We sell ready-wired aircraft and spares from a catalogue to racing clubs and technical colleges.
We need a 5-inch FPV (first-person-view) racing quadcopter; customers add their own battery, receiver, camera and video transmitter.

1. Volume is 300 a year. Build cost should stay under €350, with tooling spread over three years.
2. It must fit within 300 × 300 mm over the turning propellers, and stand no more than 100 mm high.
3. Take-off mass is at most 650 g, including a 180 g battery and 130 g of the customer's equipment.
4. The battery is a six-cell lithium polymer pack, 22.2 V nominal and 25.2 V full, up to 76 × 38 × 38 mm, with an XT60 plug. It must change without tools.
5. Static thrust is at least eight times the take-off weight, and level speed at least 170 km/h. The electrical rating is 1,330 W steady, with full-throttle bursts of a few seconds.
6. Customers replace parts from stock. Control boards use the M3 pattern on a 30.5 mm square. Motors use M3 on a 16 or 19 mm circle. Propellers are 5-inch class with a 5 mm bore.
7. A crash load of 100 N upward at any one motor must not bend the airframe permanently. A broken airframe must not leave splinters, because students handle it.
8. At full mass it must survive a level drop of 100 mm onto a hard floor, without the battery touching the floor.
9. Anything that takes the landing must be replaceable with hand tools, without unsoldering. Equipment leads must not fit the wrong socket.
10. It flies in dry weather only.

The designer's answer:

**Where the propellers and the battery can go**

The take-off limit of 650 g is 6.4 N, so hover needs 1.6 N from each rotor, and the thrust target needs 51 N in all, or 12.8 N each. The crash load is larger than any flight load: 100 N at one motor, against a full thrust of about 16 N. So the crash sizes the frame, and the drop sizes whatever stands on the floor.

I start with the propeller discs. A 5.1-inch three-blade propeller sweeps about 130 mm. With four motors on a true X, 200 mm across the diagonal, neighbouring shafts are 141.4 mm apart. The discs then clear each other by 11.6 mm and the craft is 271 mm wide. Filling the allowed 300 mm would put the motors about 240 mm apart on the diagonal, which lengthens the lever to the arm root from 66 to 86 mm and raises the stress by 30%. A 190 mm diagonal would close the discs over the supply capacitor, which lies in the gap between the two rear ones. As placed, the capacitor clears them by about 2 mm in plan.

The battery could sit on top, which would save the tall legs. But the corners of a 76 × 38 mm pack would overlap the discs by almost 4 mm in plan, and it would cover the sockets. I hang it under the deck, lengthwise between four legs. The frame top is 55 mm above the floor. The deck is 8.5 mm deep and a rubber pad under it is 2 mm thick, which leaves 44.5 mm. A 38 mm pack with two layers of 1.6 mm strap then clears the floor by 3.3 mm, and a 33 mm pack by 8.3 mm.

**A frame that bends before it breaks**

Plate cut from carbon fibre would be the usual light answer, but it breaks into splinters, which the brief rules out. I choose aluminium A356 in one piece. Milled from solid, it would need a slab 168 mm square, and over four fifths would become chips. Printing each frame in metal also repeats its full cost 300 times a year. Investment casting spreads its tooling over the run, and the cost aim favours it.

Casting also lets the arms vary in depth. A flat arm 9.8 mm wide and 4.5 mm thick has a section modulus of 33 mm³. With 100 N at 66 mm that is 200 MPa, above the alloy's yield of about 185 MPa in the T6 state, which the order must name. A keel makes the root 8.5 mm deep and raises the modulus to 105 mm³, so the stress falls to 63 MPa. The keel stays full out to 40 mm radius and runs out at 89 mm, where the lever is short. The arms blend into the deck with R29.

The battery strap passes through a tunnel in the deck, 23.6 × 3.5 mm, so it takes no room between deck and boards, or between pack and pad. A ceramic core forms it in the casting. The top is then faced and the holes cut in the same set-up; a second set-up countersinks the underside.

**Legs as the parts to lose**

Legs cast with the frame would scrap it when they bend. Separate legs in PA12, each on one M3 screw and a trapped lock nut, are undone from above with a hand tool. There are 1,200 a year in two hands, too few for me to justify two mould cavities under the cost aim, so they are printed in nylon powder.

Each leg has a shoulder that bears under the arm. The screw therefore holds at most about twice the foot's load. A wedge under each tab keeps the legs from swivelling more than a few degrees.

**Four rotors on six cells**

I buy the motors as balanced 2207 outrunners, 1,750 rpm/V, with the propeller clamped directly on the bell. At 30,000 rpm the propeller should lift 16 N and need 0.2 N m; both are estimates to be tested. The motor gives 0.0055 N m per ampere, so that takes 37 A, its peak, with nothing in reserve. The voltage does have some: 30,000 / 1,750 is 17.1 V, and about 63 milliohm of winding at 37 A adds 2.3 V, against 22.2 V. The 2.8 V left must also cover the drop in pack, leads and bridges at 148 A, which has to be measured before release. A 1,400 rpm/V motor would need 21.4 V before any loss, and could not reach that speed under load at 22.2 V. Steady running at 15 A gives 0.08 N m. Hover needs about 0.02 N m, since torque follows speed squared.

Two small ball bearings carry each shaft. Thrust pulls the shaft upward, and an O-ring, washer and screw under the lower bearing take it. In the arm root, 16 N makes only 10 MPa.

Each motor sits on three M3 × 8 screws; 0.2 N m at 8 mm radius is 25 N shared by three, and the crash load puts 50 N on each of two, against over 1,000 N for an M3 screw, so a fourth is not needed. The tips stand 0.5 mm above the motor's 3 mm foot and stop 0.75 mm below the winding. A 10 mm screw would run into it, so the spares list says 8 mm. The slots take both the 16 and 19 mm circles.

**Boards and wires**

Four separate speed controllers would have to ride on arms 9.8 mm wide, where crashes hit first. One four-channel board on the deck replaces them, with the flight controller above it. Dry-weather use lets both stay open to the propellers' wash. They sit in silicone grommets on four countersunk M3 × 30 screws, which run up through the tapped deck. The speed controller is meant for 60 A steady; at 22.2 V that is 1,330 W.

Three 20 AWG wires run along each arm under sleeve and tape. Two 12 AWG leads go to the XT60, with a 1,000 µF, 35 V capacitor across them. An eight-way lead joins the boards.

Separate sockets for the receiver and the video equipment would let a narrow plug be pushed loosely into a wider mouth: a 4-way plug is 5 mm wide and a 6-way mouth 7 mm. The flight controller therefore has a single equipment socket with ten ways, four for the receiver and six for the camera and video transmitter. Its lead comes loose with the craft and is not in the model. It has two labelled tails with bare ends, which are soldered to the customer's equipment, because plugs on the tails could be mixed up again. The price is that a new receiver needs a soldering iron, and that GPS and other extras, which the brief does not ask for, have no socket.

**Assembly and repair**

Legs and stack screws go on first, then the pad, which largely covers the screw heads. The motors follow, then the speed controller with its soldering, the taped wires, the flight controller, the strap and last the propellers. Four nuts release the upper board. Changing a stack screw means peeling off the pad, which I accept for a flush battery seat. A motor or speed controller change needs a soldering iron; a leg or propeller does not.

**Check against the brief**

- Cost: not costed. The casting, printed legs and catalogue motors serve it, but €350 is not shown until all parts are quoted, with tooling shared over 900 craft.
- Size: met, at 271 × 271 × 88.6 mm, which leaves 11.4 mm of height for longer legs.
- Mass: to be tested. The estimate is 315 + 180 + 130 = 625 g, but a sum over the pieces gives 327 g, and the loose equipment lead adds about 2 g. That makes 329 g without battery and so 639 g. That leaves 11 g, but the boards are counted bare. Their components must be added to the sum, any excess taken off elsewhere, and the first craft weighed.
- Battery: to be tested at full width. It straps in without tools, but the radii at the top of the legs leave under 0.1 mm at the upper edges of a square-cornered 38 mm pack. The new legs must move those radii clear.
- Thrust: to be tested. The estimate is 64 N, ten times the weight.
- Speed: to be tested. Pitch times rotor speed is 229 km/h before slip and drag.
- Power: to be tested for heat. Bursts reach 148 A through a 60 A plug, so the manual limits them to a few seconds. It also forbids long running under load in still air.
- Standard patterns: met, with M3 board screws on a 30.5 mm square, motor slots from 16 to 19 mm and 5 mm propeller shafts.
- Crash load: met by calculation, to be proof-loaded. The worst place is the rim of a stack hole, at an estimated 95 MPa against 185. Aluminium leaves no fibre splinters.
- Drop: missed with the tallest pack. I estimate 0.9 mm of leg travel per 10 N, so the drop takes 5.5 mm and 61 N a foot. The 38 mm pack touches; a 33 mm one keeps 2.8 mm, less the strap's stretch. The legs then reach about their breaking stress, so survival has no margin and must be tested.
- Landing repairs: met; each leg comes off with one M3 screw and carries no wiring.
- Socket coding: met by the drawn widths, to be tried on the first craft. The one equipment plug is 11 mm wide. The mouths of the board link, which carries battery voltage, are 9 mm wide, and the USB mouth is just over 8 mm. A narrow plug on a customer's own lead could still be pushed loosely into the equipment socket, so the manual allows only the supplied lead there. The link's own plug is narrower and could be pushed loosely into the equipment socket. Its upper end sits under the flight controller and is plugged in before that board goes on, so the manual calls for the battery to be off, and the link to be checked, whenever the boards are parted.
- Dry weather: met; the boards have no rain protection.

Longer legs would fit under the height limit. But 10 N inward on a foot already gives an estimated 44 MPa at the leg's notch, and more height makes that worse. The legs must therefore become both longer and stouter. Their section has to be worked out without narrowing the battery's bay, and drop-tested with a 38 mm pack, and it will eat into the 11 g left. Two other points stay open. There is no fuse or switch, so only the plug isolates the craft; the buyer has yet to say whether that suits students. For first power-up and bench work the manual calls for a current-limiting XT60 adapter and for the propellers to be off, since even a limited current can turn them. There is also no camera bracket, and no room for equipment beneath a tall pack. A mount for both, on the free M3 hole in the front tab, must be drawn before release.

The model that follows still has the old legs. I will not release it until they are put right.

design.py (build123d, millimetres) builds the pieces and their assembly, and ends with product, the parts list, where each made piece names the folder of its shop programs. Its other words: bodies: what moves as one, the first standing still; joins: how the copies of a body hold; joints: a tree, each at 0 in the pose drawn; cables: drawn only; order: each copy with the way it comes from, and how far; show: about six seconds of the product at work; in_place: wound, tied or threaded where it sits; carries: the load of its use; yearly: how many are made in a year; spec: the ratings, loads, sizes and flows of such a product; drives: what moves each axis; tools: tool points with their payload; balances: it walks, flies, swims or balances. Part 1 of 2:

FILE: design.py
"""A 5-inch FPV racing quadcopter. The nose is +x."""

import math

from build123d import *


# ---- Layout
DECK = 55  # top of the frame above the floor: 44.5 is left under the pad for the pack and its strap
MOTOR_R = 100  # true X, 200 across the diagonal
ARMS = (225, 315, 45, 135)  # near left, near right, far right, far left
SENSE = (-1, 1, -1, 1)  # 1 is anticlockwise from above
BLADE_AT = (197, 359, 168, 50)
BELL_AT = (58, 86, 20, 40)
NUT_AT = (32, 18, 10, 5)
STACK = 30.5  # standard M3 board pattern

# ---- Frame
ARM_W, PLATE_T, ROOT_T, BLEND_R = 9.8, 4.5, 8.5, 29
KEEL_INSET, KEEL_FLAT_R, KEEL_END_R = 0.7, 40, 89
PAD_R, PAD_LOBE_AT, PAD_LOBE_R, PAD_FILLET = 8.8, 9.8, 3.6, 2.5
FLARE_FROM, FLARE_FILLET = 79, 50
MOTOR_PCD, SLOT_PCD = 16, 19  # standard 16 and 19 motor patterns, three screws of the four
RELIEF_D = 7.5  # room for the shaft screw
TAB_X, TAB_W, TAB_T, TAB_R = 32, 26, 3, 1.5
LEG_X, LEG_Y, M3_CLEAR = 27.5, 10, 3.2
STOP_H, STOP_GAP = 1.5, 0.25  # wedge under each tab that clocks two legs
TUNNEL_W, TUNNEL_H, TUNNEL_ROOF = 23.6, 3.5, 2.7
SINK_D = 6.72  # ISO 10642 M3: the stack screws lie flush under the pad
DIMPLE_AT, DIMPLE_D, DIMPLE_H = 28.5, 3, 0.3

# ---- Legs, pad and strap
PACK_W, PACK_ROOM = 38, 1.5  # the bay takes a six-cell pack of up to 1300 mAh, 76 x 38 x 38, lengthwise
GRIP_W, GRIP_T, GRIP_R = 36, 2, 3
LEG_W, LEG_T, LEG_SPLAY, LEG_EDGE_R = 8, 4, 5, 0.9
LEG_H = DECK - TAB_T
LEG_HEEL, LEG_ANKLE, LEG_TOE = 33.5, 36, 42.5
LEG_BACK, LEG_KNEE, KNEE_R, LEG_SHOULDER, LEG_WAIST = 4.5, 12, 5, 19, 14
LEG_HEAD_T = ROOT_T + GRIP_T - TAB_T - 0.2  # just above the pad's face
LEG_THROAT, THROAT_R = PACK_W / 2 + PACK_ROOM - LEG_Y, 4
NOTCH_AT, NOTCH_ANGLE, NOTCH_H = 5.9, 45 - LEG_SPLAY, ROOT_T - TAB_T  # the arm's keel bears on the floor of this notch
LEG_WEB, NUT_TRAP = 2.5, 5.8
STRAP_W, STRAP_T, STRAP_HALF, STRAP_TOP_R, STRAP_LOW_R, STRAP_DROP = 20, 1.6, 26.7, 6, 21, 39
STRAP_Z = DECK - TUNNEL_ROOF - TUNNEL_H + STRAP_T / 2
TAIL_RISE, TAIL_SHIFT, STITCH_IN, STITCH_PITCH = 7, 2, 2.5, 3.4
BUCKLE_WIRE, BUCKLE_SPAN, BUCKLE_Z = 2, 7, -13

# ---- Motor, a catalogue 2207 that comes wound, wired and balanced; heights from the foot of its base
FOOT_T, FOOT_R, FOOT_LOBE_R, FOOT_FILLET = 3, 7, 2.7, 2.2
SHOULDER_D, COLUMN_D, COLUMN_TOP, LAND_D = 12.4, 11, 14.2, 8
BEARING_BORE, BEARING_D, BEARING_W, INNER_RING_D = 4, 9, 4, 5.6  # 684
BEARING_Z = (2, COLUMN_TOP - BEARING_W)
TEETH, STATOR_D, STATOR_H, STATOR_Z, YOKE_R = 12, 22, 7, 6.25, 6.6  # a bonded stack of 0.2 sheets
TOOTH_W, SHOE_W, SHOE_T, GLUE_GAP = 2, 4.2, 0.9, 0.02
EPOXY_T, KEY_D = 0.15, 0.8  # the stack's insulating coat, and the rib that clocks it on the column
COIL_FROM, COIL_TO, COIL_W, END_TURN = 6.8, 9.9, (3.55, 5.2), 1.4  # 9 turns of 0.45 wire a tooth, in delta
RING_D, RING_BORE, RING_Z, RING_H = 28, 25.6, 5.5, 9.5
RING_TOP = RING_Z + RING_H
POLES, MAGNET_T, MAGNET_H, MAGNET_ARC = 14, 1.58, 7.5, 16
SPIGOT_H, SPIGOT_BORE, BELL_UNDER = 1.5, 23.6, 15.2
COMB_H, COMB_PLAY = 2.5, 0.1  # the bell's fingers between the magnets; play in degrees
RIM_TOP, CROWN_R, CROWN_Z, HUB_Z, SEAT_R, SEAT_Z = 16.3, 12, 16.9, 17.6, 6, 18.4
SPOKE_PAIRS, SPOKE_W, SPOKE_GAP, VENT_FROM, VENT_TO, VENT_R = 4, 1.3, 1.7, 6.3, 11.7, 0.85
SERRATIONS, SERRATION_FROM, SERRATION_H = 8, 3.5, 0.25  # grip on the propeller
SHAFT_D, SHAFT_TOP, THREAD_L = 5, 33.6, 9  # standard M5 propeller shaft
SHANK_D = SHAFT_D - 0.03  # slides into the propeller; also the crests of the 6g thread, which is drawn nominal
COLLAR_D, STEP_D, STEP_H = 7.4, 5.4, 0.3  # the collar takes the nut's pull; only its step meets the bearing
JOURNAL_D, SHAFT_END, TAIL_THREAD_L = BEARING_BORE, 1.2, 5.5
WASHER_D, WASHER_BORE, WASHER_T = 6, 2.7, 0.5

# ---- Propeller, a catalogue 5.1 inch; heights from its seat
PROP_HUB_D, PROP_HUB_H, PROP_BORE, BLADES = 13, 7, SHAFT_D, 3
POCKET_AT, POCKET_W, POCKET_ARC, POCKET_H = 4.4, 1.4, 40, 5.2  # coring of the hub, between the blades
BLADE_LAND, CAMBER = 0.35, 0.045
BLADE = [  # radius; leading edge y, z; trailing edge y, z; thickness
    (3.6, 4.9, 4.0, -4.9, 2.2, 5.8),
    (5.2, 4.0, 4.8, -4.2, 2.1, 5.2),
    (6.8, 3.4, 5.7, -3.8, 1.9, 4.0),
    (8.4, 3.4, 6.6, -3.8, 1.5, 3.5),
    (10.4, 3.9, 7.8, -4.1, 0.9, 3.2),
    (13, 4.9, 9.0, -4.6, 0.0, 2.9),
    (16, 5.8, 9.5, -4.9, -0.5, 2.4),
    (22, 6.6, 9.1, -5.2, -0.5, 1.8),
    (30, 6.7, 8.3, -5.3, 0.0, 1.4),
    (38, 6.4, 7.4, -5.2, 0.6, 1.15),
    (46, 5.8, 6.4, -4.9, 1.2, 0.95),
    (53, 5.0, 5.4, -4.5, 1.7, 0.8),
    (58, 3.9, 4.7, -4.2, 2.0, 0.7),
    (61, 2.5, 4.0, -4.1, 2.2, 0.6),
    (63, 0.5, 3.3, -4.0, 2.3, 0.55),
    (64.8, -2.6, 2.6, -3.9, 2.3, 0.45),
]

# ---- Board stack
BOARD_T, BOARD_HOLE, BOARD_R = 1.6, 4, 3
ESC_L, ESC_W, ESC_TAB_X, ESC_TAB_W = 38, 41, 25, 15
FC_W = 37
GROMMET_D, GROMMET_BORE, GROMMET_LIP, ESC_LIFT, FC_LIFT = 5.8, 3.1, 1, 4, 5.4
ESC_Z = DECK + ESC_LIFT
ESC_TOP = ESC_Z + BOARD_T
FC_Z = ESC_TOP + GROMMET_LIP + FC_LIFT
FC_TOP = FC_Z + BOARD_T
PHASE_PITCH, PHASE_Y, PHASE_PAD = 4.4, 18.6, (3.3, 2.8)  # the pads stop short of the edge, which is not plated
PHASE_X = [PHASE_PITCH * (k + 0.5) for k in range(3)]
SCALLOP_R, SCALLOP_DEEP = 0.5, 0.4  # in the edge, between the pads
BATTERY_X, BATTERY_Y, BATTERY_PAD = -21.4, 3.9, (6.4, 6.4)
SH_DEPTH, SH_H, SH_FRONT, SH_MOUTH, SH_GRIP, SH_TIGHT = 4.25, 2.9, 2.575, (1.7, 3), 2, 0.03  # JST SH, 1 mm pitch
EQUIPMENT_WAYS, EQUIPMENT_X, EQUIPMENT_Y = 10, -13.1, -2.5  # four for the receiver, six for video; wider than the link, so its plug can't enter there
ESC_LINK_X, FC_LINK_X, LINK_WAYS = 15.6, -15, 8  # the board link's sockets stand at opposite ends, so the upper board floats freely
USB_X, USB_Y, USB_W, USB_H, USB_L = 6.3, 15.3, 8.94, 3.26, 7.35  # USB-C

# ---- Wiring
PHASE_D, LEAD_D, LINK_D = 1.8, 4.2, 0.6  # 20, 12 and 30 AWG
LINK_LOOP_R = 2.1
LINK_SLACK = [(14, 0, 4.6), (8, 2, 2.4), (2, 4.5, 3.9), (-4, 2.2, 2.6)]  # x, y, height over the lower board: over 40 long in all
TAPE_T, TAPE = 0.3, [(49, 2), (55, 1.9), (62, 2), (69.5, 3.1)]  # radius, height over the wires
SLEEVE_W, SLEEVE_T, SLEEVE = 8.2, 0.5, [(69.5, 3.7), (78, 3.4), (91, 3.2)]  # radius, height
TAIL_D, TAIL_R, SPLICE_R = 0.9, 7.7, 13  # the winding's tails drop at one radius and meet the phase wires at the other
SPLICE_D, SPLICE_PITCH, SPLICE_FROM, SPLICE_TO, SPLICE_Z = 2.1, 2.5, 8.5, 17, SLEEVE[-1][1] / 2  # a sleeve over each splice
CAP_D, CAP_L, CAP_X, CAP_Z, CAP_PITCH = 10.2, 20.4, -36.4, DECK + 15.9, 5
TIE_X, TIE_W, TIE_T = -43.4, 2.5, 0.9
LEAD_Z = CAP_Z - math.sqrt(((CAP_D + LEAD_D) / 2) ** 2 - (LEAD_D / 2) ** 2)
BLOB_H, BLOB_LEG_Z = 6, 5
PLUG_AT, PLUG_TILT, PLUG_TWIST, XT60_PITCH = (-72.4, 0.8, DECK - 5.6), 27, 32, 7.2

UP = (Align.CENTER, Align.CENTER, Align.MIN)
DOWN = (Align.CENTER, Align.CENTER, Align.MAX)
OUT = (Align.MIN, Align.CENTER)


def polar(r, angle):
    return r * math.cos(math.radians(angle)), r * math.sin(math.radians(angle))


def wrap(rolls):
    """The face inside a band that is drawn anticlockwise round circles (x, y, r)."""
    runs = []
    for (x0, y0, r0), (x1, y1, r1) in zip(rolls, rolls[1:] + rolls[:1]):
        side = math.atan2(y1 - y0, x1 - x0) - math.acos((r0 - r1) / math.hypot(x1 - x0, y1 - y0))
        n = Vector(math.cos(side), math.sin(side))
        runs.append((Vector(x0, y0) + n * r0, Vector(x1, y1) + n * r1))
    edges = []
    for (a, b), (c, _) in zip(runs, runs[1:] + runs[:1]):
        edges += [Edge.make_line(a, b), Edge.make_tangent_arc(b, b - a, c)]
    return Face(Wire(edges))


def turned(profile):
    """The half section of a round piece, from (radius, z) corners."""
    with BuildSketch(Plane.XZ) as half:
        Polygon(*profile, align=None)
    return half.sketch


def corners(sketch, test):
    return [v for v in sketch.vertices() if test(v.X, v.Y)]


# ---- Frame, legs, pad and strap


def frame_depth(r):
    return PLATE_T + (ROOT_T - PLATE_T) * min(1, max(0, (KEEL_END_R - r) / (KEEL_END_R - KEEL_FLAT_R)))


def cross_outline(inset, reach):
    with BuildSketch() as cross:
        for angle in (45, -45):
            Rectangle(2 * reach, ARM_W - 2 * inset, rotation=angle)
        fillet(corners(cross, lambda x, y: math.hypot(x, y) < ARM_W), BLEND_R + inset)
    return cross.sketch


def pad_outline():
    """The far right arm's end: three lobes, and a plain flare on the flank that faces sideways."""
    half, (dx, dy) = ARM_W / 2, polar(PAD_LOBE_AT, 45)
    run, rise = MOTOR_R + dx - FLARE_FROM, dy - half
    flare = math.degrees(math.atan2(rise, run) + math.asin(PAD_LOBE_R / math.hypot(run, rise)))
    nx, ny = polar(PAD_LOBE_R, flare + 90)
    with BuildSketch() as pad:
        Polygon((BLEND_R * 2, -half), (MOTOR_R, -half), (MOTOR_R + dx, dy), (MOTOR_R + dx + nx, dy + ny), (FLARE_FROM, half), (BLEND_R * 2, half), align=None)
        with Locations((MOTOR_R, 0)):
            Circle(PAD_R)
            with Locations((dx, dy), (dx, -dy), (-dx, -dy)):
                Circle(PAD_LOBE_R)
        fillet(corners(pad, lambda x, y: abs(x - FLARE_FROM) < 0.01), FLARE_FILLET)
        fillet(corners(pad, lambda x, y: abs(math.hypot(x - MOTOR_R, y) - PAD_R) < 0.01 and x < MOTOR_R + PAD_R - 0.01 or FLARE_FROM < x < MOTOR_R and abs(y + half) < 0.01), PAD_FILLET)
    return pad.sketch.rotate(Axis.Z, 45)


def stop_outline():
    """The wedge between the heads of two legs."""
    slope, y = math.tan(math.radians(LEG_SPLAY)), LEG_Y - (LEG_BACK + STOP_GAP) / math.cos(math.radians(LEG_SPLAY))
    x0, x1 = TAB_X / 2, TAB_X - TAB_R
    y0, y1 = y - slope * (x0 - LEG_X), y - slope * (x1 - LEG_X)
    with BuildSketch() as stop:
        Polygon((x0, -y0), (x1, -y1), (x1, y1), (x0, y0), align=None)
        mirror(about=Plane.YZ)
    return stop.sketch


def frame_casting(tunnel=True):
    """The frame without its holes. Its top is z = 0."""
    with BuildSketch() as plan:
        add(pad_outline())
        mirror(about=Plane.XZ)
        mirror(about=Plane.YZ)
        add(cross_outline(0, BLEND_R * 2 + 1))
    with BuildPart() as frame:
        extrude(cross_outline(KEEL_INSET, MOTOR_R), -ROOT_T)
        revolve(turned([(KEEL_FLAT_R, -ROOT_T), (KEEL_END_R, -PLATE_T), (2 * MOTOR_R, 0), (2 * MOTOR_R, -2 * ROOT_T), (KEEL_FLAT_R, -2 * ROOT_T)]), mode=Mode.SUBTRACT)
        extrude(plan.sketch, PLATE_T, dir=(0, 0, -1))
        with BuildSketch():
            RectangleRounded(2 * TAB_X, TAB_W, TAB_R)
        extrude(amount=-TAB_T)
        extrude(stop_outline(), TAB_T + STOP_H, dir=(0, 0, -1))
        if tunnel:
            extrude(tunnel_section(), BLEND_R, both=True, mode=Mode.SUBTRACT)
    return frame.part


def tunnel_section():
    with BuildSketch(Plane.XZ) as section:
        with Locations((0, -TUNNEL_ROOF - TUNNEL_H / 2)):
            SlotOverall(TUNNEL_W, TUNNEL_H)
    return section.sketch


MOTORS = [polar(MOTOR_R, a) for a in ARMS]
POSTS = [polar(STACK / math.sqrt(2), a) for a in ARMS]
DIMPLES = [polar(DIMPLE_AT, a) for a in ARMS]
LOBES = [Pos(x, y) * Rot(0, 0, a) * Pos(MOTOR_PCD / 2, 0) for x, y in MOTORS for a in (0 if x > 0 else 180, 90, 270)]
TAB_HOLES = [(sx * LEG_X, k * LEG_Y) for sx in (-1, 1) for k in (-1, 0, 1)]


def make_frame():
    with BuildPart() as frame:
        add(frame_casting())
        with BuildSketch():
            with Locations(*MOTORS):
                Circle(RELIEF_D / 2)
            with Locations(*[at * Pos((SLOT_PCD - MOTOR_PCD) / 4, 0) for at in LOBES]):
                SlotCenterToCenter((SLOT_PCD - MOTOR_PCD) / 2, M3_CLEAR)
            with Locations(*TAB_HOLES):
                Circle(M3_CLEAR / 2)
            with Locations(*POSTS):
                Circle(1.5)  # tapped M3 for the stack screws
        extrude(amount=-ROOT_T, mode=Mode.SUBTRACT)
        with Locations(*[(x, y, -ROOT_T) for x, y in POSTS]):
            Cone(SINK_D / 2, 0, SINK_D / 2, align=UP, mode=Mode.SUBTRACT)
        with Locations(*DIMPLES):
            Cylinder(DIMPLE_D / 2, DIMPLE_H, align=DOWN, mode=Mode.SUBTRACT)
    return frame.part


def make_leg():
    """Its origin is where the screw enters its head; the foot points along +x.

    The shank thickens toward the throat. Its shoulder bears under the arm, so the screw only holds the tail of a lever.
    """
    throat, heel, ankle, waist = (LEG_THROAT, -LEG_HEAD_T), (LEG_HEEL, -LEG_H), (LEG_ANKLE, LEG_T - LEG_H), (LEG_SHOULDER, -LEG_WAIST)
    toe = [(LEG_TOE, -LEG_H), (LEG_TOE, LEG_T - LEG_H)]
    with BuildPart() as leg:
        with BuildSketch(Plane.XZ) as side:
            Polygon((-LEG_BACK, 0), (-LEG_BACK, -LEG_HEAD_T), throat, heel, *toe, ankle, waist, (LEG_SHOULDER, 0), align=None)
            for at, radius in ((throat, THROAT_R), (heel, 4), (toe[0], 1.2), (toe[1], 1.2), (ankle, 3), (waist, 20)):
                fillet(side.vertices().sort_by_distance(at)[0], radius)
        extrude(amount=LEG_W / 2, both=True)
        fillet([edge for edge in leg.edges() if abs(edge.center().Y) > LEG_T / 2 and edge.center().X > 1 - LEG_BACK], LEG_EDGE_R)
        with BuildSketch(Plane((NOTCH_AT, LEG_W / 2, 0), z_dir=(*polar(1, -NOTCH_ANGLE), 0), x_dir=(*polar(1, 90 - NOTCH_ANGLE), 0))):
            RectangleRounded(3 * LEG_W, 2 * NOTCH_H, LEG_EDGE_R, align=OUT)
        extrude(amount=3 * LEG_W, both=True, mode=Mode.SUBTRACT)
        with BuildSketch(Plane.XZ):
            with Locations((LEG_KNEE, 0)):
                RectangleRounded(LEG_SHOULDER, 2 * NOTCH_H, KNEE_R, align=OUT)
        extrude(amount=LEG_W, both=True, mode=Mode.SUBTRACT)
        Cylinder(1.7, LEG_WEB, align=DOWN, mode=Mode.SUBTRACT)
        with BuildSketch(Plane.XY.offset(-LEG_WEB)):
            RegularPolygon(NUT_TRAP / 2, 6, major_radius=False)
        extrude(amount=-LEG_HEAD_T, mode=Mode.SUBTRACT)
    return leg.part


def make_leg_mirrored():
    return mirror(make_leg(), Plane.XZ)


def make_grip_pad():
    with BuildPart() as pad:
        with BuildSketch():
            RectangleRounded(GRIP_W, GRIP_W, GRIP_R)
        extrude(amount=GRIP_T)
    return pad.part


def strap_loop(grow):
    top, low, z = STRAP_HALF - STRAP_TOP_R, STRAP_HALF - STRAP_LOW_R, STRAP_LOW_R - STRAP_DROP
    return Plane.YZ * wrap([(top, -STRAP_TOP_R, STRAP_TOP_R + grow), (-top, -STRAP_TOP_R, STRAP_TOP_R + grow), (-low, z, STRAP_LOW_R + grow), (low, z, STRAP_LOW_R + grow)])


def make_strap():
    """It runs from the buckle through the tunnel, round to the buckle again, and back on itself to a stitched tail."""
    face_y, knee_z, round_z = STRAP_HALF + 1.5 * STRAP_T, STRAP_LOW_R - STRAP_DROP, TAIL_RISE - STRAP_W / 2
    seam, outer_r = STRAP_W / 2 - STITCH_IN, STRAP_LOW_R + 1.5 * STRAP_T
    bars = [(STRAP_HALF + STRAP_T / 2, BUCKLE_Z + k * BUCKLE_SPAN / 2) for k in (-1, 1)]
    with BuildPart() as tail:
        extrude(strap_loop(1.5 * STRAP_T) - strap_loop(STRAP_T / 2), STRAP_W / 2, both=True)
        split(bisect_by=Plane.XY.offset(knee_z), keep=Keep.BOTTOM)
        with BuildSketch(Plane.XZ.offset(face_y)):
            with Locations((0, round_z)):
                Circle(STRAP_W / 2)
                Rectangle(STRAP_W, round_z - knee_z, align=(Align.CENTER, Align.MAX))
        extrude(amount=-STRAP_T)
        stitches = [Pos(0, -face_y, round_z) * Rot(0, a, 0) * Pos(seam, 0, 0) for a in range(-168, 0, 26)]
        for x in (-seam, seam):
            stitches += [Pos(x, -face_y, round_z - STITCH_PITCH * (k + 0.5)) for k in range(4)]
            stitches += [Pos(x, STRAP_LOW_R - STRAP_HALF, knee_z) * Rot(a, 0, 0) * Pos(0, -outer_r, 0) for a in range(1, 90, 8)]
        with Locations(*stitches):
            Box(0.5, 0.6, 0.75 * STITCH_PITCH, mode=Mode.SUBTRACT)
    with BuildPart() as strap:
        extrude(strap_loop(STRAP_T / 2) - strap_loop(-STRAP_T / 2), STRAP_W / 2, both=True)
        add(tail.part.moved(Pos(TAIL_SHIFT, 0, 0)))
        with Locations((0, STRAP_HALF, BUCKLE_Z)):
            Box(2 * STRAP_W, 3 * STRAP_T, BUCKLE_SPAN, mode=Mode.SUBTRACT)
        with Locations(*[(0, *bar) for bar in bars]):
            Cylinder(BUCKLE_WIRE / 2 + STRAP_T, STRAP_W, rotation=(0, 90, 0))
        with BuildSketch(Plane.XZ.offset(-bars[0][0])):
            with Locations((0, BUCKLE_Z)):
                RectangleRounded(STRAP_W + 4 * BUCKLE_WIRE, BUCKLE_SPAN + BUCKLE_WIRE, 1.5 * BUCKLE_WIRE)
                RectangleRounded(STRAP_W + 2 * BUCKLE_WIRE, BUCKLE_SPAN - BUCKLE_WIRE, BUCKLE_WIRE / 2, mode=Mode.SUBTRACT)
        extrude(amount=BUCKLE_WIRE / 2, both=True)
    return strap.part


# ---- Motor


def foot_outline():
    with BuildSketch() as foot:
        Circle(FOOT_R)
        for angle in (45, -45):
            SlotCenterToCenter(MOTOR_PCD, 2 * FOOT_LOBE_R, rotation=angle)
        fillet(corners(foot, lambda x, y: abs(math.hypot(x, y) - FOOT_R) < 0.01 and min(abs(x), abs(y)) > 0.1), FOOT_FILLET)
    return foot.sketch


FOOT_HOLES = [polar(MOTOR_PCD / 2, a) for a in (45, 135, 225, 315)]


def make_motor_base():
    seat, land, low, high = BEARING_D / 2, LAND_D / 2, BEARING_Z[0] + BEARING_W, BEARING_Z[1]
    with BuildPart() as base:
        extrude(foot_outline(), FOOT_T)
        revolve(turned([(0, FOOT_T), (SHOULDER_D / 2, FOOT_T), (SHOULDER_D / 2, STATOR_Z), (COLUMN_D / 2, STATOR_Z), (COLUMN_D / 2, COLUMN_TOP - 0.3), (COLUMN_D / 2 - 0.3, COLUMN_TOP), (0, COLUMN_TOP)]))
        revolve(turned([(0, 0), (seat + 0.3, 0), (seat, 0.3), (seat, low), (land, low), (land, high), (seat, high), (seat, COLUMN_TOP - 0.3), (seat + 0.3, COLUMN_TOP), (0, COLUMN_TOP)]), mode=Mode.SUBTRACT)
        with Locations(*FOOT_HOLES):
            Cylinder(1.5, FOOT_T, align=UP, mode=Mode.SUBTRACT)  # M3
        with Locations((COLUMN_D / 2, 0, STATOR_Z)):
            Cylinder(KEY_D / 2 + GLUE_GAP, COLUMN_TOP, align=UP, mode=Mode.SUBTRACT)
    return base.part


def make_bearing_inner():
    with BuildPart() as ring:
        Cylinder(INNER_RING_D / 2, BEARING_W, align=UP)
        Hole(BEARING_BORE / 2)
    return ring.part


def make_bearing_outer():
    """The outer ring with the balls and both shields."""
    r, race, shield = BEARING_D / 2, BEARING_D / 2 - 0.7, INNER_RING_D / 2 + 0.03
    with BuildPart() as ring:
        revolve(turned([(r, 0), (r, BEARING_W), (race, BEARING_W), (race, BEARING_W - 0.3), (shield, BEARING_W - 0.3), (shield, 0.3), (race, 0.3), (race, 0)]))
    return ring.part


def stator_outline(coat):
    shoe = STATOR_D / 2 - SHOE_T - coat
    with BuildSketch() as sheet:
        with PolarLocations(shoe, TEETH):
            Rectangle(2 * SHOE_T, SHOE_W + 2 * coat, align=OUT)
        Circle(STATOR_D / 2, mode=Mode.INTERSECT)
        with PolarLocations(0, TEETH):
            Rectangle(shoe, TOOTH_W + 2 * coat, align=OUT)
        Circle(YOKE_R + coat)
    return sheet.sketch


def make_lamination():
    """The bonded stack in its coat of epoxy, which leaves bare only the bore, the seat round it and the faces of the shoes."""
    with BuildPart() as stack:
        extrude(stator_outline(EPOXY_T).moved(Pos(0, 0, -EPOXY_T)), STATOR_H + 2 * EPOXY_T, dir=(0, 0, 1))
        Cylinder(SHOULDER_D / 2 + EPOXY_T, EPOXY_T, align=DOWN, mode=Mode.SUBTRACT)
        Hole(COLUMN_D / 2 + GLUE_GAP)
        with Locations((COLUMN_D / 2, 0)):
            Cylinder(KEY_D / 2, STATOR_H, align=UP)
    return stack.part


def make_winding():
    """Twelve coils, the ring of their crossovers, and three tails toward -x."""
    middle, ring_z = STATOR_Z + STATOR_H / 2, STATOR_Z - END_TURN
    with BuildPart() as coil:
        for r, width in zip((COIL_FROM, COIL_TO), COIL_W):
            with BuildSketch(Plane.YZ.offset(r)):
                with Locations((0, middle)):
                    RectangleRounded(width, STATOR_H + 2 * END_TURN, END_TURN)
        loft(ruled=True)
        with Locations((0, 0, middle)):
            Box(STATOR_D, TOOTH_W + 2 * EPOXY_T, STATOR_H + 2 * EPOXY_T, mode=Mode.SUBTRACT)
    with BuildPart() as tail:
        with BuildLine(Plane.XZ) as way:
            FilletPolyline((-TAIL_R, ring_z), (-TAIL_R, SPLICE_Z), (-SPLICE_R, SPLICE_Z), radius=SPLICE_FROM - TAIL_R)
        with BuildSketch(Plane((-TAIL_R, 0, ring_z))):
            Circle(TAIL_D / 2)
        sweep(path=way.line)
    with BuildPart() as winding:
        revolve(turned([(YOKE_R - 0.2, ring_z - 0.6), (TAIL_R + TAIL_D, ring_z - 0.6), (TAIL_R + TAIL_D, ring_z + 0.3), (YOKE_R - 0.2, ring_z + 0.3)]))
        with PolarLocations(0, TEETH):
            add(coil.part)
        with GridLocations(0, SPLICE_PITCH, 1, 3):
            add(tail.part)
    return winding.part


def make_splice_sleeve():
    """Shrunk over the joint of a tail and its phase wire, and well on to both; z is the distance from the motor's axis."""
    tail, wire, outer = TAIL_D / 2, PHASE_D / 2, SPLICE_D / 2
    with BuildPart() as sleeve:
        revolve(turned([(tail, SPLICE_FROM), (tail + 0.3, SPLICE_FROM), (tail + 0.3, SPLICE_R - 3), (outer, SPLICE_R - 2), (outer, SPLICE_TO), (wire, SPLICE_TO), (wire, SPLICE_R - 1.5), (tail, SPLICE_R - 2.5)]))
    return sleeve.part


def make_rotor_ring():
    outer, inner = RING_D / 2, RING_BORE / 2
    with BuildPart() as ring:
        revolve(turned([(inner, 0), (outer - 0.2, 0), (outer, 0.2), (outer, RING_H), (inner + 0.2, RING_H), (inner, RING_H - 0.2)]))
    return ring.part


def make_magnet():
    back = RING_BORE / 2 - GLUE_GAP
    with BuildPart() as magnet:
        revolve(turned([(back - MAGNET_T, 0), (back, 0), (back, MAGNET_H), (back - MAGNET_T, MAGNET_H)]), revolution_arc=MAGNET_ARC)
    return magnet.part


def vent_outlines():
    """A wide window and a narrow slot of the bell; the slot lies along +x."""
    side, pitch = SPOKE_GAP / 2 + SPOKE_W, 360 / SPOKE_PAIRS
    with BuildSketch() as window:
        Circle(VENT_TO)
        Circle(VENT_FROM, mode=Mode.SUBTRACT)
        Polygon((0, 0), polar(RING_D, 0), polar(RING_D, pitch), align=None, mode=Mode.INTERSECT)
        for angle in (0, pitch):
            Rectangle(RING_D, 2 * side, rotation=angle, mode=Mode.SUBTRACT)
        fillet(window.vertices(), VENT_R)
    with BuildSketch() as slot:
        with Locations(((VENT_FROM + VENT_TO) / 2, 0)):
            SlotOverall(VENT_TO - VENT_FROM, SPOKE_GAP)
    return window.sketch, slot.sketch


def make_bell():
    bore, spigot, low = SHAFT_D / 2, RING_BORE / 2 - GLUE_GAP, RING_TOP - SPIGOT_H
    with BuildPart() as bell:
        revolve(turned([
            (bore, BELL_UNDER + 0.3), (bore + 0.3, BELL_UNDER), (SPIGOT_BORE / 2, BELL_UNDER), (SPIGOT_BORE / 2, low), (spigot - 0.3, low), (spigot, low + 0.3), (spigot, RING_TOP),
            (RING_D / 2, RING_TOP), (RING_D / 2, RIM_TOP), (CROWN_R, CROWN_Z), (SEAT_R, HUB_Z), (SEAT_R, SEAT_Z), (bore, SEAT_Z)]))
        with BuildPart(mode=Mode.PRIVATE) as finger:
            revolve(turned([(SPIGOT_BORE / 2, low), (SPIGOT_BORE / 2, low - COMB_H), (spigot - 0.3, low - COMB_H), (spigot - 0.3, low)]), revolution_arc=360 / POLES - MAGNET_ARC - 2 * COMB_PLAY)
        with PolarLocations(0, POLES, MAGNET_ARC + COMB_PLAY):
            add(finger.part)
        vents = vent_outlines()
        with BuildSketch(Plane.XY.offset(RING_TOP)):
            with PolarLocations(0, SPOKE_PAIRS):
                add(vents)
        extrude(amount=SEAT_Z, mode=Mode.SUBTRACT)
        with BuildPart(mode=Mode.PRIVATE) as notch:
            with BuildSketch(Plane.YZ.offset(SERRATION_FROM)):
                Polygon((0, SEAT_Z - SERRATION_H), (SERRATION_H, SEAT_Z), (-SERRATION_H, SEAT_Z), align=None)
            extrude(amount=SEAT_R)
        with PolarLocations(0, SERRATIONS):
            add(notch.part, mode=Mode.SUBTRACT)
    return bell.part


def make_shaft():
    """M5 at the top; the seat of the bell over the collar; tapped M2.5 from below."""
    journal, plain, top, thread_z = JOURNAL_D / 2, SHANK_D / 2, SHAFT_D / 2, SHAFT_TOP - THREAD_L
    with BuildPart() as shaft:
        revolve(turned([
            (1.25, SHAFT_END), (journal - 0.3, SHAFT_END), (journal, SHAFT_END + 0.3), (journal, COLUMN_TOP),
            (STEP_D / 2, COLUMN_TOP), (STEP_D / 2, COLUMN_TOP + STEP_H), (COLLAR_D / 2, COLUMN_TOP + STEP_H), (COLLAR_D / 2, BELL_UNDER),
            (top, BELL_UNDER), (top, SEAT_Z - 0.3), (plain, SEAT_Z), (plain, thread_z - 0.3), (top, thread_z), (top, SHAFT_TOP - 0.6), (top - 0.6, SHAFT_TOP), (0, SHAFT_TOP),
            (0, SHAFT_END + TAIL_THREAD_L + 2.1), (1.025, SHAFT_END + TAIL_THREAD_L + 1.5), (1.025, SHAFT_END + TAIL_THREAD_L), (1.25, SHAFT_END + TAIL_THREAD_L)]))
    return shaft.part


def make_shaft_washer():
    with BuildPart() as washer:
        Cylinder(WASHER_D / 2, WASHER_T, align=UP)
        Hole(WASHER_BORE / 2)
    return washer.part


def make_o_ring():
    with BuildPart() as ring:
        Torus(2.5, 0.5)
    return ring.part


# ---- Propellers

CHORD = (0, 0.15, 0.35, 0.55, 0.72, 0.88, 1)  # from the trailing edge
FULLNESS = (0, 0.48, 0.83, 0.98, 1, 0.76, 0)


def camber_line(row, hand):
    x, y1, z1, y0, z0, _ = row
    return [Vector(x, hand * (y0 + (y1 - y0) * u), z0 + (z1 - z0) * u + 4 * CAMBER * (y1 - y0) * u * (1 - u)) for u in CHORD]


def blade_section(row, hand):
    halves = [Vector(0, 0, (BLADE_LAND + (row[5] - BLADE_LAND) * f) / 2) for f in FULLNESS]
    back, belly = ([p + h * way for p, h in zip(camber_line(row, hand), halves)] for way in (1, -1))
    return Wire([Edge.make_spline(back, parameters=list(CHORD)), Edge.make_line(back[-1], belly[-1]), Edge.make_spline(belly, parameters=list(CHORD)), Edge.make_line(belly[0], back[0])])


def propeller(hand):
    """hand: 1 for one that lifts when it turns anticlockwise. Its blades are thick at the root and blend into the hub."""
    blade = Solid.make_loft([blade_section(row, hand) for row in BLADE])
    with BuildPart() as prop:
        Cylinder(PROP_HUB_D / 2, PROP_HUB_H, rotation=(0, 0, 180 / BLADES), align=UP)
        with PolarLocations(0, BLADES):
            add(blade)
        with BuildSketch():
            with PolarLocations(0, BLADES, 180 / BLADES):
                SlotArc(Edge.make_circle(POCKET_AT, start_angle=-POCKET_ARC / 2, end_angle=POCKET_ARC / 2), POCKET_W)
        extrude(amount=POCKET_H, mode=Mode.SUBTRACT)
        Hole(PROP_BORE / 2)
    return prop.part


def make_propeller_cw():
    return propeller(-1)


def make_propeller_ccw():
    return propeller(1)


# ---- Boards and what stands on them


def esc_outline():
    with BuildSketch() as board:
        RectangleRounded(ESC_L, ESC_W, BOARD_R)
        Rectangle(ESC_TAB_X, ESC_TAB_W, align=(Align.MAX, Align.CENTER))
        fillet(corners(board, lambda x, y: x < 0 and abs(abs(y) - ESC_TAB_W / 2) < 0.01), 1)
        with GridLocations(PHASE_PITCH, ESC_W + 2 * (SCALLOP_R - SCALLOP_DEEP), 2 * len(PHASE_X) - 1, 2):
            Circle(SCALLOP_R, mode=Mode.SUBTRACT)
    return board.sketch


def fc_outline():
    with BuildSketch() as board:
        RectangleRounded(FC_W, FC_W, BOARD_R)
    return board.sketch


def bare_board(outline):
    with BuildPart() as board:
        extrude(outline, BOARD_T)
        with Locations(*POSTS):
            Hole(BOARD_HOLE / 2)
    return board.part


def make_speed_controller():
    return bare_board(esc_outline())


def make_flight_controller():
    return bare_board(fc_outline())


def make_grommet(lift):
    r, neck, bore, top = GROMMET_D / 2, BOARD_HOLE / 2, GROMMET_BORE / 2, lift + BOARD_T
    with BuildPart() as grommet:
        revolve(turned([(bore, 0), (r - 0.2, 0), (r, 0.2), (r, lift), (neck, lift), (neck, top), (r, top), (r, top + GROMMET_LIP - 0.2), (r - 0.2, top + GROMMET_LIP), (bore, top + GROMMET_LIP)]))
    return grommet.part


def make_socket(ways):
    """JST SH, side entry; the mouth faces -y."""
    back = SH_DEPTH - SH_FRONT
    with BuildPart() as socket:
        with Locations((0, -SH_FRONT, 0)):
            Box(ways + 2, SH_DEPTH, SH_H, align=(Align.CENTER, Align.MIN, Align.MIN))
        with Locations((0, -SH_FRONT, SH_H / 2)):
            Box(ways + 1, SH_MOUTH[1], SH_MOUTH[0], align=(Align.CENTER, Align.MIN, Align.CENTER), mode=Mode.SUBTRACT)
        with Locations((0, back, 0)):
            with GridLocations(1, 0, ways, 1):
                Box(0.25, 0.8, 0.25, align=(Align.CENTER, Align.MIN, Align.MIN))
    return socket.part


def make_link_plug():
    """JST SHR-08V-S-B, at the socket's origin."""
    with BuildPart() as plug:
        with Locations((0, -SH_FRONT, SH_H / 2)):
            Box(LINK_WAYS + 1 + SH_TIGHT, SH_MOUTH[1], SH_MOUTH[0], align=(Align.CENTER, Align.MIN, Align.CENTER))
            Box(LINK_WAYS + 2, SH_GRIP, SH_H - 0.1, align=(Align.CENTER, Align.MAX, Align.CENTER))
    return plug.part


def make_usb_socket():
    with BuildPart() as socket:
        with BuildSketch(Plane.XZ.offset(USB_L / 2)):
            with Locations((0, USB_H / 2)):
                RectangleRounded(USB_W, USB_H, 1.3)
        extrude(amount=-USB_L)
        with BuildSketch(Plane.XZ.offset(USB_L / 2)):
            with Locations((0, USB_H / 2)):
                RectangleRounded(8.34, 2.56, 1)
                Rectangle(6.7, 0.7, mode=Mode.SUBTRACT)
        extrude(amount=-6.2, mode=Mode.SUBTRACT)
    return socket.part


def solder_dome(pad, height):
    with BuildPart() as dome:
        with BuildSketch():
            RectangleRounded(pad[0] - 0.2, pad[1] - 0.2, 0.42 * pad[1])
        extrude(amount=height)
        fillet(dome.edges().group_by(Axis.Z)[-1], 0.38 * pad[1])
    return dome.part


def make_phase_joint():
    return solder_dome(PHASE_PAD, PHASE_D)


def make_battery_joint():
    with BuildPart() as joint:
        add(solder_dome(BATTERY_PAD, BLOB_H))
        with Locations(Pos(0, 0, BLOB_LEG_Z) * Rot(0, -90, 0)):
            Cylinder(0.32, BATTERY_PAD[0], align=UP, mode=Mode.SUBTRACT)  # round the capacitor's leg
    return joint.part


# ---- Wiring


def make_capacitor():
    """The can lies along -x from its seal; its sleeved legs reach down to the battery joints."""
    r, reach, drop = CAP_D / 2, BATTERY_X - BATTERY_PAD[0] / 2 - CAP_X, ESC_TOP + BLOB_LEG_Z - CAP_Z
    with BuildPart() as cap:
        with BuildSketch() as half:
            Rectangle(CAP_L, r, align=(Align.MAX, Align.MIN))
            fillet(corners(half, lambda x, y: y > 0), 0.7)
            with Locations((-2.4, r + 0.5)):
                Circle(0.9, mode=Mode.SUBTRACT)
            with Locations((-CAP_L, 0)):
                Rectangle(0.2, r - 1.2, align=Align.MIN, mode=Mode.SUBTRACT)
        revolve(axis=Axis.X)
        for side in (-1, 1):
            root, tip = Vector(0, side * CAP_PITCH / 2, 0), Vector(reach - 0.5, side * BATTERY_Y, drop)
            with BuildLine() as leg:
                Spline(root, tip, tangents=[(1, 0, 0), (1, 0, 0)])
            with BuildSketch(Plane(root, z_dir=(1, 0, 0))):
                Circle(0.75)
            sweep(path=leg.line)
            with Locations(Pos(tip) * Rot(0, 90, 0)):
                Cylinder(0.3, BATTERY_PAD[0] / 2 + 0.5, align=UP)
    return cap.part


def make_cable_tie():
    """Its origin is on the capacitor's axis."""
    band = lambda grow: Plane.YZ * wrap([(0, 0, CAP_D / 2 + grow), *[(k * LEAD_D / 2, LEAD_Z - CAP_Z, LEAD_D / 2 + grow) for k in (-1, 1)]])
    with BuildPart() as tie:
        extrude(band(TIE_T), TIE_W / 2, both=True)
        with Locations((0, CAP_D / 2 + 1.6, (LEAD_Z - CAP_Z) / 2)):
            Box(4.4, 3.4, 4.4)  # its head
        extrude(band(0), TIE_W, both=True, mode=Mode.SUBTRACT)
    return tie.part


def make_battery_plug():
    """The leads enter at z = 0 and the pins point to -z."""
    # Standard XT60 with its wire cap
    keyed = lambda grow: wrap([(3.2, 7, 0.8 + grow), (-3.2, 7, 0.8 + grow), (-3.2, -4.6, 0.8 + grow), (-1, -7, 0.8 + grow), (1, -7, 0.8 + grow), (3.2, -4.6, 0.8 + grow)])
    with BuildPart() as plug:
        extrude(keyed(0), -21)
        extrude(keyed(-0.7).moved(Pos(0, 0, -21)), 8, mode=Mode.SUBTRACT)
        with GridLocations(0, XT60_PITCH, 1, 2):
            Cylinder(LEAD_D / 2 + 0.1, 4, align=DOWN, mode=Mode.SUBTRACT)
            with Locations((0, 0, -13)):
                Cylinder(1.75, 7, align=DOWN)
    return plug.part


def tape_section(r, height, grow):
    half, keel, hump, z = ARM_W / 2, ARM_W / 2 - KEEL_INSET, 1.5 * PHASE_D, -frame_depth(r) - 0.05
    points = [(half, 0), (hump, height), (-hump, height), (-half, 0), (-half, -PLATE_T), (-keel, z), (keel, z), (half, -PLATE_T)]
    return Plane.YZ.offset(r - MOTOR_R) * (wrap([(*p, grow) for p in points]).outer_wire() if grow else Wire.make_polygon(points))


def make_tape():
    """Wound round an arm and its three wires; its origin is the motor's."""
    with BuildPart() as tape:
        add(Solid.make_loft([tape_section(*row, TAPE_T) for row in TAPE]))
        add(Solid.make_loft([tape_section(*row, 0) for row in TAPE]), mode=Mode.SUBTRACT)
    return tape.part


def make_sleeve():
    """Shrunk flat over a motor's three wires; its origin is the motor's."""
    with BuildPart() as sleeve:
        for inset, mode in ((0, Mode.ADD), (SLEEVE_T, Mode.SUBTRACT)):
            for r, height in SLEEVE:
                with BuildSketch(Plane.YZ.offset(r - MOTOR_R)):
                    with Locations((0, height / 2)):
                        RectangleRounded(SLEEVE_W - 2 * inset, height - 2 * inset, 1.3 - inset)
            loft(mode=mode)
    return sleeve.part


# ---- Screws and nuts


def shank(d, length):
    return [(0, -length), (0.38 * d, -length), (d / 2, 0.12 * d - length), (d / 2, 0)]


def make_cap_screw(d, length):
    """ISO 4762."""
    with BuildPart() as screw:
        revolve(turned([*shank(d, length), (2.75, 0), (2.75, 2.7), (2.5, 3), (0, 3)]))
        with BuildSketch(Plane.XY.offset(3)):
            RegularPolygon(1.25, 6, major_radius=False)
        extrude(amount=-1.65, mode=Mode.SUBTRACT)
    return screw.part


def make_button_screw(d, length):
    """ISO 7380, M2.5."""
    r, high, key = 2.35, 1.4, 1.5
    with BuildPart() as screw:
        with BuildSketch(Plane.XZ):
            with BuildLine():
                Polyline((0.65 * key, high), (0, high), *shank(d, length), (r, 0), (r, 0.25))
                RadiusArc((r, 0.25), (0.65 * key, high), -1.1 * r)
            make_face()
        revolve()
        with BuildSketch(Plane.XY.offset(high)):
            RegularPolygon(key / 2, 6, major_radius=False)
        extrude(amount=-0.6 * high, mode=Mode.SUBTRACT)
    return screw.part


def make_countersunk_screw(d, length):
    """ISO 10642."""
    with BuildPart() as screw:
        revolve(turned([*shank(d, length)[:-1], (d / 2, (d - SINK_D) / 2), (SINK_D / 2, 0), (0, 0)]))
        with BuildSketch():
            RegularPolygon(1, 6, major_radius=False)
        extrude(amount=-1.3, mode=Mode.SUBTRACT)
    return screw.part


def make_pan_screw(d, length):
    """ISO 7045."""
    with BuildPart() as screw:
        with BuildSketch(Plane.XZ):
            with BuildLine():
                Polyline((1.6, 2.4), (0, 2.4), *shank(d, length), (2.8, 0), (2.8, 1.05))
                RadiusArc((2.8, 1.05), (1.6, 2.4), -1.6)
            make_face()
        revolve()
        with Locations((0, 0, 2.4)):
            for angle in (0, 90):
                Box(3, 0.7, 1.4, rotation=(0, 0, angle), align=DOWN, mode=Mode.SUBTRACT)
    return screw.part


def make_nut(d, flats, hexagon, height=0, flange=0):
    """A hexagon nut; with height it has a nylon-insert collar, and with flange a flange of that diameter."""
    r, edge = flats / 2, 0.1 * d
    collar = [(0.94 * r, hexagon), (0.94 * r, height - 0.15 * d), (0.8 * r, height)] if height else []
    with BuildPart() as nut:
        with BuildSketch():
            RegularPolygon(r, 6, major_radius=False)
        extrude(amount=height or hexagon)
        revolve(turned([(0, 0), (r, 0), (1.16 * r, edge), (1.16 * r, hexagon - edge), (r, hexagon), *collar, (0, height or hexagon)]), mode=Mode.INTERSECT)
        if flange:
            revolve(turned([(0, 0), (flange / 2, 0), (flange / 2, 1), (0.95 * r, 1.9), (0, 1.9)]))
        Hole(d / 2)
    return nut.part

# ---- Places

FLIP = Rot(180, 0, 0)
ON_ARM = [Rot(0, 0, a) * Pos(MOTOR_R, 0, DECK) for a in ARMS]
ON_SHAFT = [Pos(x, y, DECK) * Rot(0, 0, a) for (x, y), a in zip(MOTORS, BELL_AT)]
ON_SEAT = [Pos(x, y, DECK + SEAT_Z) * Rot(0, 0, a) for (x, y), a in zip(MOTORS, BLADE_AT)]
SIDES = [(round(math.copysign(1, x)), round(math.copysign(1, y))) for x, y in MOTORS]
ON_TAB = [Pos(sx * LEG_X, sy * LEG_Y, LEG_H) * Rot(0, 0, sy * (90 - sx * LEG_SPLAY)) for sx, sy in SIDES]
ON_EQUIPMENT = Pos(EQUIPMENT_X, EQUIPMENT_Y, FC_TOP) * Rot(0, 0, 270)  # its mouth faces -x
ON_LINK = [Pos(ESC_LINK_X, 0, ESC_TOP) * Rot(0, 0, 90), Pos(FC_LINK_X, 0, FC_Z) * FLIP * Rot(0, 0, 90)]
ON_PLUG = Pos(*PLUG_AT) * Rot(0, PLUG_TILT, 0) * Rot(0, 0, PLUG_TWIST)

if __name__ == "__main__":
    leg, leg_mirrored = make_leg(), make_leg_mirrored()
    base, lamination, winding, splice = make_motor_base(), make_lamination(), make_winding(), make_splice_sleeve()
    inner, outer, bell, ring, magnet = make_bearing_inner(), make_bearing_outer(), make_bell(), make_rotor_ring(), make_magnet()
    shaft, washer, o_ring, cw, ccw = make_shaft(), make_shaft_washer(), make_o_ring(), make_propeller_cw(), make_propeller_ccw()
    shaft_screw, motor_screw, stack_screw = make_button_screw(2.5, 4), make_cap_screw(3, 8), make_countersunk_screw(3, 30)
    cap_screw, pan_screw = make_cap_screw(3, 10), make_pan_screw(3, 10)
    lock_nut, prop_nut = make_nut(3, 5.5, 2.4, 4), make_nut(5, 8, 5.2, 7.1, 11.8)
    low_grommet, high_grommet, link_socket = make_grommet(ESC_LIFT), make_grommet(FC_LIFT), make_socket(LINK_WAYS)
    link_plug, phase_joint, battery_joint, tape, sleeve = make_link_plug(), make_phase_joint(), make_battery_joint(), make_tape(), make_sleeve()
    assembly = Compound(children=[
        Pos(0, 0, DECK) * make_frame(),  # Frame-1
        *[at * leg for at in ON_TAB[0::2]],  # Leg
        *[at * leg_mirrored for at in ON_TAB[1::2]],  # Leg mirrored
        *[at * Pos(0, 0, TAB_T) * cap_screw for at in (ON_TAB[0], ON_TAB[3])],  # Leg cap screw
        *[at * Pos(0, 0, TAB_T) * pan_screw for at in ON_TAB[1:3]],  # Leg pan screw
        *[at * Pos(0, 0, -LEG_WEB) * FLIP * lock_nut for at in ON_TAB],  # Leg nut
        Pos(0, 0, DECK - ROOT_T - GRIP_T) * make_grip_pad(),  # Grip pad-1
        Pos(0, 0, STRAP_Z) * make_strap(),  # Battery strap-1
        *[at * base for at in ON_ARM],  # Motor base
        *[at * Pos(0, 0, DECK - PLATE_T) * FLIP * motor_screw for at in LOBES],  # Motor screw
        *[at * Pos(0, 0, STATOR_Z) * lamination for at in ON_ARM],  # Stator lamination
        *[at * winding for at in ON_ARM],  # Motor winding
        *[at * Pos(0, k * SPLICE_PITCH, SPLICE_Z) * Rot(0, -90, 0) * splice for at in ON_ARM for k in (-1, 0, 1)],  # Splice sleeve
        *[at * Pos(0, 0, z) * outer for at in ON_ARM for z in BEARING_Z],  # Bearing outer ring
        *[at * Pos(0, 0, z) * inner for at in ON_ARM for z in BEARING_Z],  # Bearing inner ring
        *[at * shaft for at in ON_SHAFT],  # Motor shaft
        *[at * bell for at in ON_SHAFT],  # Motor bell
        *[at * Pos(0, 0, RING_Z) * ring for at in ON_SHAFT],  # Rotor ring
        *[at * Rot(0, 0, k * 360 / POLES) * Pos(0, 0, RING_TOP - SPIGOT_H - MAGNET_H) * magnet for at in ON_SHAFT for k in range(POLES)],  # Magnet
        *[at * Pos(0, 0, (SHAFT_END + BEARING_Z[0]) / 2) * o_ring for at in ON_SHAFT],  # Shaft O-ring
        *[at * Pos(0, 0, SHAFT_END - WASHER_T) * washer for at in ON_SHAFT],  # Shaft washer
        *[at * Pos(0, 0, SHAFT_END - WASHER_T) * FLIP * shaft_screw for at in ON_SHAFT],  # Shaft screw
        *[at * cw for at in ON_SEAT[0::2]],  # Propeller CW
        *[at * ccw for at in ON_SEAT[1::2]],  # Propeller CCW
        *[Pos(x, y, DECK + SEAT_Z + PROP_HUB_H) * Rot(0, 0, a) * prop_nut for (x, y), a in zip(MOTORS, NUT_AT)],  # Propeller nut
        *[Pos(x, y, DECK - ROOT_T) * FLIP * stack_screw for x, y in POSTS],  # Stack screw
        *[Pos(x, y, DECK) * low_grommet for x, y in POSTS],  # Lower grommet
        Pos(0, 0, ESC_Z) * make_speed_controller(),  # Speed controller-1
        *[Pos(x, y, FC_Z - FC_LIFT) * high_grommet for x, y in POSTS],  # Upper grommet
        Pos(0, 0, FC_Z) * make_flight_controller(),  # Flight controller-1
        *[Pos(x, y, FC_TOP + GROMMET_LIP) * lock_nut for x, y in POSTS],  # Stack nut
        *[at * link_socket for at in ON_LINK],  # Socket 8-way
        ON_EQUIPMENT * make_socket(EQUIPMENT_WAYS),  # Socket 10-way-1
        Pos(USB_X, USB_Y, FC_TOP) * Rot(0, 0, 180) * make_usb_socket(),  # USB socket-1
        *[at * link_plug for at in ON_LINK],  # Link plug
        *[Pos(sx * x, sy * PHASE_Y, ESC_TOP) * phase_joint for sx, sy in SIDES for x in PHASE_X],  # Phase joint
        *[Pos(BATTERY_X, side * BATTERY_Y, ESC_TOP) * battery_joint for side in (-1, 1)],  # Battery joint
        Pos(CAP_X, 0, CAP_Z) * make_capacitor(),  # Capacitor-1
        Pos(TIE_X, 0, CAP_Z) * make_cable_tie(),  # Cable tie-1
        ON_PLUG * make_battery_plug(),  # Battery plug-1
        *[at * tape for at in ON_ARM],  # Tape wrap
        *[at * sleeve for at in ON_ARM],  # Wire sleeve
    ])


# ---- The product


def cable(d, finish, points, first, last):
    """A cable on the airframe through points, which leaves along first and arrives along last."""
    points = [Vector(p) for p in points]
    ways = [Vector(first), *((b - a).normalized() + (c - b).normalized() for a, b, c in zip(points, points[1:], points[2:])), Vector(last)]
    return {"d": d, "finish": finish, "through": [["airframe", [round(v, 2) for v in p], [round(v, 3) for v in w.normalized()]] for p, w in zip(points, ways)]}


# From the pad in between the boards, out behind the post and down to the far right arm: x, y, height over the deck.
PHASE_WAYS = [
    [(4.6, 12.0, 7.8), (14.8, 7.2, 7.5), (23.4, 11.6, 6.3), (26.4, 21.5, 3.2), (31.2, 28.6, 1.3)],
    [(8.2, 12.6, 7.8), (15.6, 9.2, 7.6), (22.6, 13.4, 7.9), (24.8, 23.2, 4.2), (29.9, 30.1, 1.6)],
    [(11, 15.6, 7.6), (12.3, 12.4, 7.7), (15.6, 11.1, 7.5), (19.8, 12.6, 6.7), (22, 16, 5.7), (23.4, 24.4, 2.6), (28.6, 31.3, 1.1)],
]
ALONG_ARM = [  # radius, pitch of the wires, height
    (TAPE[0][0], PHASE_D, 1), (TAPE[2][0], PHASE_D, 1), (SLEEVE[0][0] + 1, PHASE_D, SLEEVE[0][1] / 2),
    *[(MOTOR_R - r, SPLICE_PITCH, SPLICE_Z) for r in (SPLICE_TO + 4, SPLICE_TO, SPLICE_R)],
]


def phase_wire(sx, sy, k):
    on_arm = [((r - (k - 1) * pitch) / math.sqrt(2), (r + (k - 1) * pitch) / math.sqrt(2), z) for r, pitch, z in ALONG_ARM]
    way = [(PHASE_X[k], PHASE_Y, ESC_TOP - DECK + 1), *PHASE_WAYS[k], *on_arm]
    return cable(PHASE_D, "black rubber", [(sx * x, sy * y, DECK + z) for x, y, z in way], (0, -sy, 0.5), (sx, sy, 0))


def battery_lead(side, finish):
    mouth, cup = ((ON_PLUG * Pos(0, side * XT60_PITCH / 2, z)).position for z in (0, -4))
    beside, start = side * LEAD_D / 2, (BATTERY_X - 1, side * BATTERY_Y, ESC_TOP + LEAD_D / 2)
    way = [start, (-33, side * 3, DECK + 8.2 + 0.4 * side), (TIE_X, beside, LEAD_Z), (-53, beside, DECK + 8.2), (-64 - 0.6 * side, beside, DECK + 4.1), mouth, cup]
    return cable(LEAD_D, finish, way, (-1, 0, 0), cup - mouth)


def link_wire(k, finish):
    """It turns back over the lower socket and runs between the boards, with slack to lift the upper one off its screws while plugged."""
    reach, y, low = SH_FRONT + SH_GRIP, k - (LINK_WAYS - 1) / 2, ESC_TOP + SH_H / 2
    loop = [(ESC_LINK_X + reach + u, y, low + LINK_LOOP_R + v) for u, v in (polar(LINK_LOOP_R, a) for a in range(-45, 91, 45))]
    slack = [(x, y + aside, ESC_TOP + z) for x, aside, z in LINK_SLACK]
    return cable(LINK_D, finish, [(ESC_LINK_X + reach, y, low), *loop, *slack, (FC_LINK_X + reach, y, FC_Z - SH_H / 2)], (1, 0, 0), (-1, 0, 0))


def nth(name, motor, each=1):
    """The copies of a piece that belong to one motor (0 to 3)."""
    return [f"{name}-{motor * each + k + 1}" for k in range(each)]


def every(name, count):
    return nth(name, 0, count)


def put(copies, way, travel):
    return {"put": copies, "from": way, "travel": travel}


def female(d, pitch, z0, z1):
    return {"male": False, "d": d, "pitch": pitch, "from": [0, 0, z0], "to": [0, 0, z1]}


ABOVE, BELOW = [0, 0, 1], [0, 0, -1]
FOUR = range(4)
PROPS = ["Propeller CW-1", "Propeller CCW-1", "Propeller CW-2", "Propeller CCW-2"]
ROTORS = ["rotor near left", "rotor near right", "rotor far right", "rotor far left"]
FC_PARTS = ["Socket 10-way-1", "USB socket-1"]
LEGS = [*every("Leg", 2), *every("Leg mirrored", 2)]
# The parts of one bought motor, and how many of each
STANDING = {"Motor base": 1, "Stator lamination": 1, "Motor winding": 1, "Splice sleeve": 3, "Bearing outer ring": 2}
TURNING = {"Motor shaft": 1, "Motor bell": 1, "Rotor ring": 1, "Magnet": POLES, "Bearing inner ring": 2, "Shaft O-ring": 1, "Shaft washer": 1, "Shaft screw": 1}
MOTOR = "brushless outrunner motor 2207, 1750 rpm/V, 22.2 V, 37 A peak, N52H magnets, M5 shaft, balanced, with three 20 AWG leads"
PROPELLER = "racing propeller 5.1 x 5 inch, three blades, 5 mm bore, balanced, for 2207 motors on six cells"


def parts_of(motor, kinds):
    return [copy for name, each in kinds.items() for copy in nth(name, motor, each)]


def motor_part(material, finish, grams, *threads):
    return {"bought": MOTOR, "material": material, "finish": finish, "grams": grams, "threads": list(threads)}


def spin(turns, seconds):
    return {"move": {name: 360 * sense * n for name, sense, n in zip(ROTORS, SENSE, turns)}, "seconds": seconds, "steady": True}


product = {
    "name": "5-inch FPV racing quadcopter",
    "yearly": 300,
    "pieces": {
        "Frame": {"folder": "frame", "material": "aluminium A356", "finish": "#9a9893 aluminium", "threads": [{"male": False, "d": 3, "pitch": 0.5, "from": [x, y, 0], "to": [x, y, -ROOT_T]} for x, y in POSTS]},
        "Leg": {"folder": "leg", "material": "PA12", "finish": "#1d1e1e plastic"},
        "Leg mirrored": {"folder": "leg_mirrored", "material": "PA12", "finish": "#1d1e1e plastic"},
        "Grip pad": {"folder": "grip_pad", "material": "rubber", "finish": "black rubber"},
        "Speed controller": {"folder": "speed_controller", "material": "FR4", "finish": "#15171a plastic"},
        "Flight controller": {"folder": "flight_controller", "material": "FR4", "finish": "#15171a plastic"},
        # One motor, 36 g, as it comes from its maker
        "Motor base": motor_part("aluminium", "aluminium", 2.6, *[{"male": False, "d": 3, "pitch": 0.5, "from": [x, y, 0], "to": [x, y, FOOT_T]} for x, y in FOOT_HOLES]),
        "Stator lamination": motor_part("steel", "steel", 9.1),
        "Motor winding": motor_part("copper", "copper", 5.4),
        "Splice sleeve": motor_part("rubber", "black rubber", 0.01),
        "Bearing outer ring": motor_part("steel", "steel", 0.7),
        "Bearing inner ring": motor_part("steel", "steel", 0.3),
        "Motor shaft": motor_part("titanium", "stainless steel", 2.3, {"male": True, "d": SHAFT_D, "pitch": 0.8, "from": [0, 0, SHAFT_TOP], "to": [0, 0, SHAFT_TOP - THREAD_L]}),
        "Motor bell": motor_part("aluminium", "#0a8fc0 anodised aluminium", 2.5),
        "Rotor ring": motor_part("steel", "#1a1a1a paint", 7.5),
        "Magnet": motor_part("neodymium", "nickel", 0.3),
        "Shaft O-ring": motor_part("rubber", "black rubber", 0.01),
        "Shaft washer": motor_part("brass", "brass", 0.1),
        "Shaft screw": motor_part("steel", "steel", 0.25),
        "Propeller CW": {"bought": f"{PROPELLER}, clockwise", "material": "PC", "finish": "#222324 plastic", "grams": 3.4},
        "Propeller CCW": {"bought": f"{PROPELLER}, anticlockwise", "material": "PC", "finish": "#222324 plastic", "grams": 3.4},
        "Motor screw": {"bought": "ISO4762 M3x8", "finish": "stainless steel"},
        "Propeller nut": {"bought": "flange lock nut DIN 6926 M5", "material": "steel", "finish": "nickel", "grams": 1.9, "threads": [female(5, 0.8, 0, 7.1)]},
        "Stack screw": {"bought": "ISO10642 M3x30 fully threaded", "finish": "stainless steel"},  # it runs in the tapped deck right up to its head
        "Stack nut": {"bought": "ISO10511 M3", "finish": "stainless steel"},
        "Leg cap screw": {"bought": "ISO4762 M3x10", "finish": "blackened steel"},
        "Leg pan screw": {"bought": "ISO7045 M3x10", "finish": "stainless steel"},
        "Leg nut": {"bought": "ISO10511 M3"},
        "Lower grommet": {"bought": "silicone damping grommet M3 x 6.6", "material": "silicone", "finish": "black rubber", "grams": 0.12},
        "Upper grommet": {"bought": "silicone damping grommet M3 x 8", "material": "silicone", "finish": "black rubber", "grams": 0.15},
        # Sockets and plugs have their maker's own grades of nylon, and metal contacts
        "Socket 8-way": {"bought": "socket JST SM08B-SRSS-TB", "material": "PA6", "finish": "#efe8cf plastic", "grams": 0.16},
        "Socket 10-way": {"bought": "socket JST SM10B-SRSS-TB", "material": "PA6", "finish": "#efe8cf plastic", "grams": 0.2},
        "USB socket": {"bought": "USB-C socket GCT USB4105", "material": "stainless steel 304", "finish": "stainless steel", "grams": 0.7},
        "Link plug": {"bought": "plug JST SHR-08V-S-B", "material": "PA6", "finish": "white plastic", "grams": 0.1},
        # Solder comes as wire and takes these shapes on the pads
        "Phase joint": {"bought": "solder SAC305, terminal joint of a 20 AWG wire", "material": "tin", "finish": "chrome", "grams": 0.08},
        "Battery joint": {"bought": "solder SAC305, terminal joint of a 12 AWG lead", "material": "tin", "finish": "chrome", "grams": 1},
        "Capacitor": {"bought": "electrolytic capacitor 1000 uF 35 V, 10 x 20, low ESR", "material": "aluminium", "finish": "#33363d plastic", "grams": 2.8},
        "Cable tie": {"bought": "cable tie 2.5 x 100", "material": "PA6", "finish": "black plastic", "grams": 0.2},
        "Battery plug": {"bought": "battery plug XT60H male, 60 A", "material": "PA6", "finish": "black plastic", "grams": 4.2},
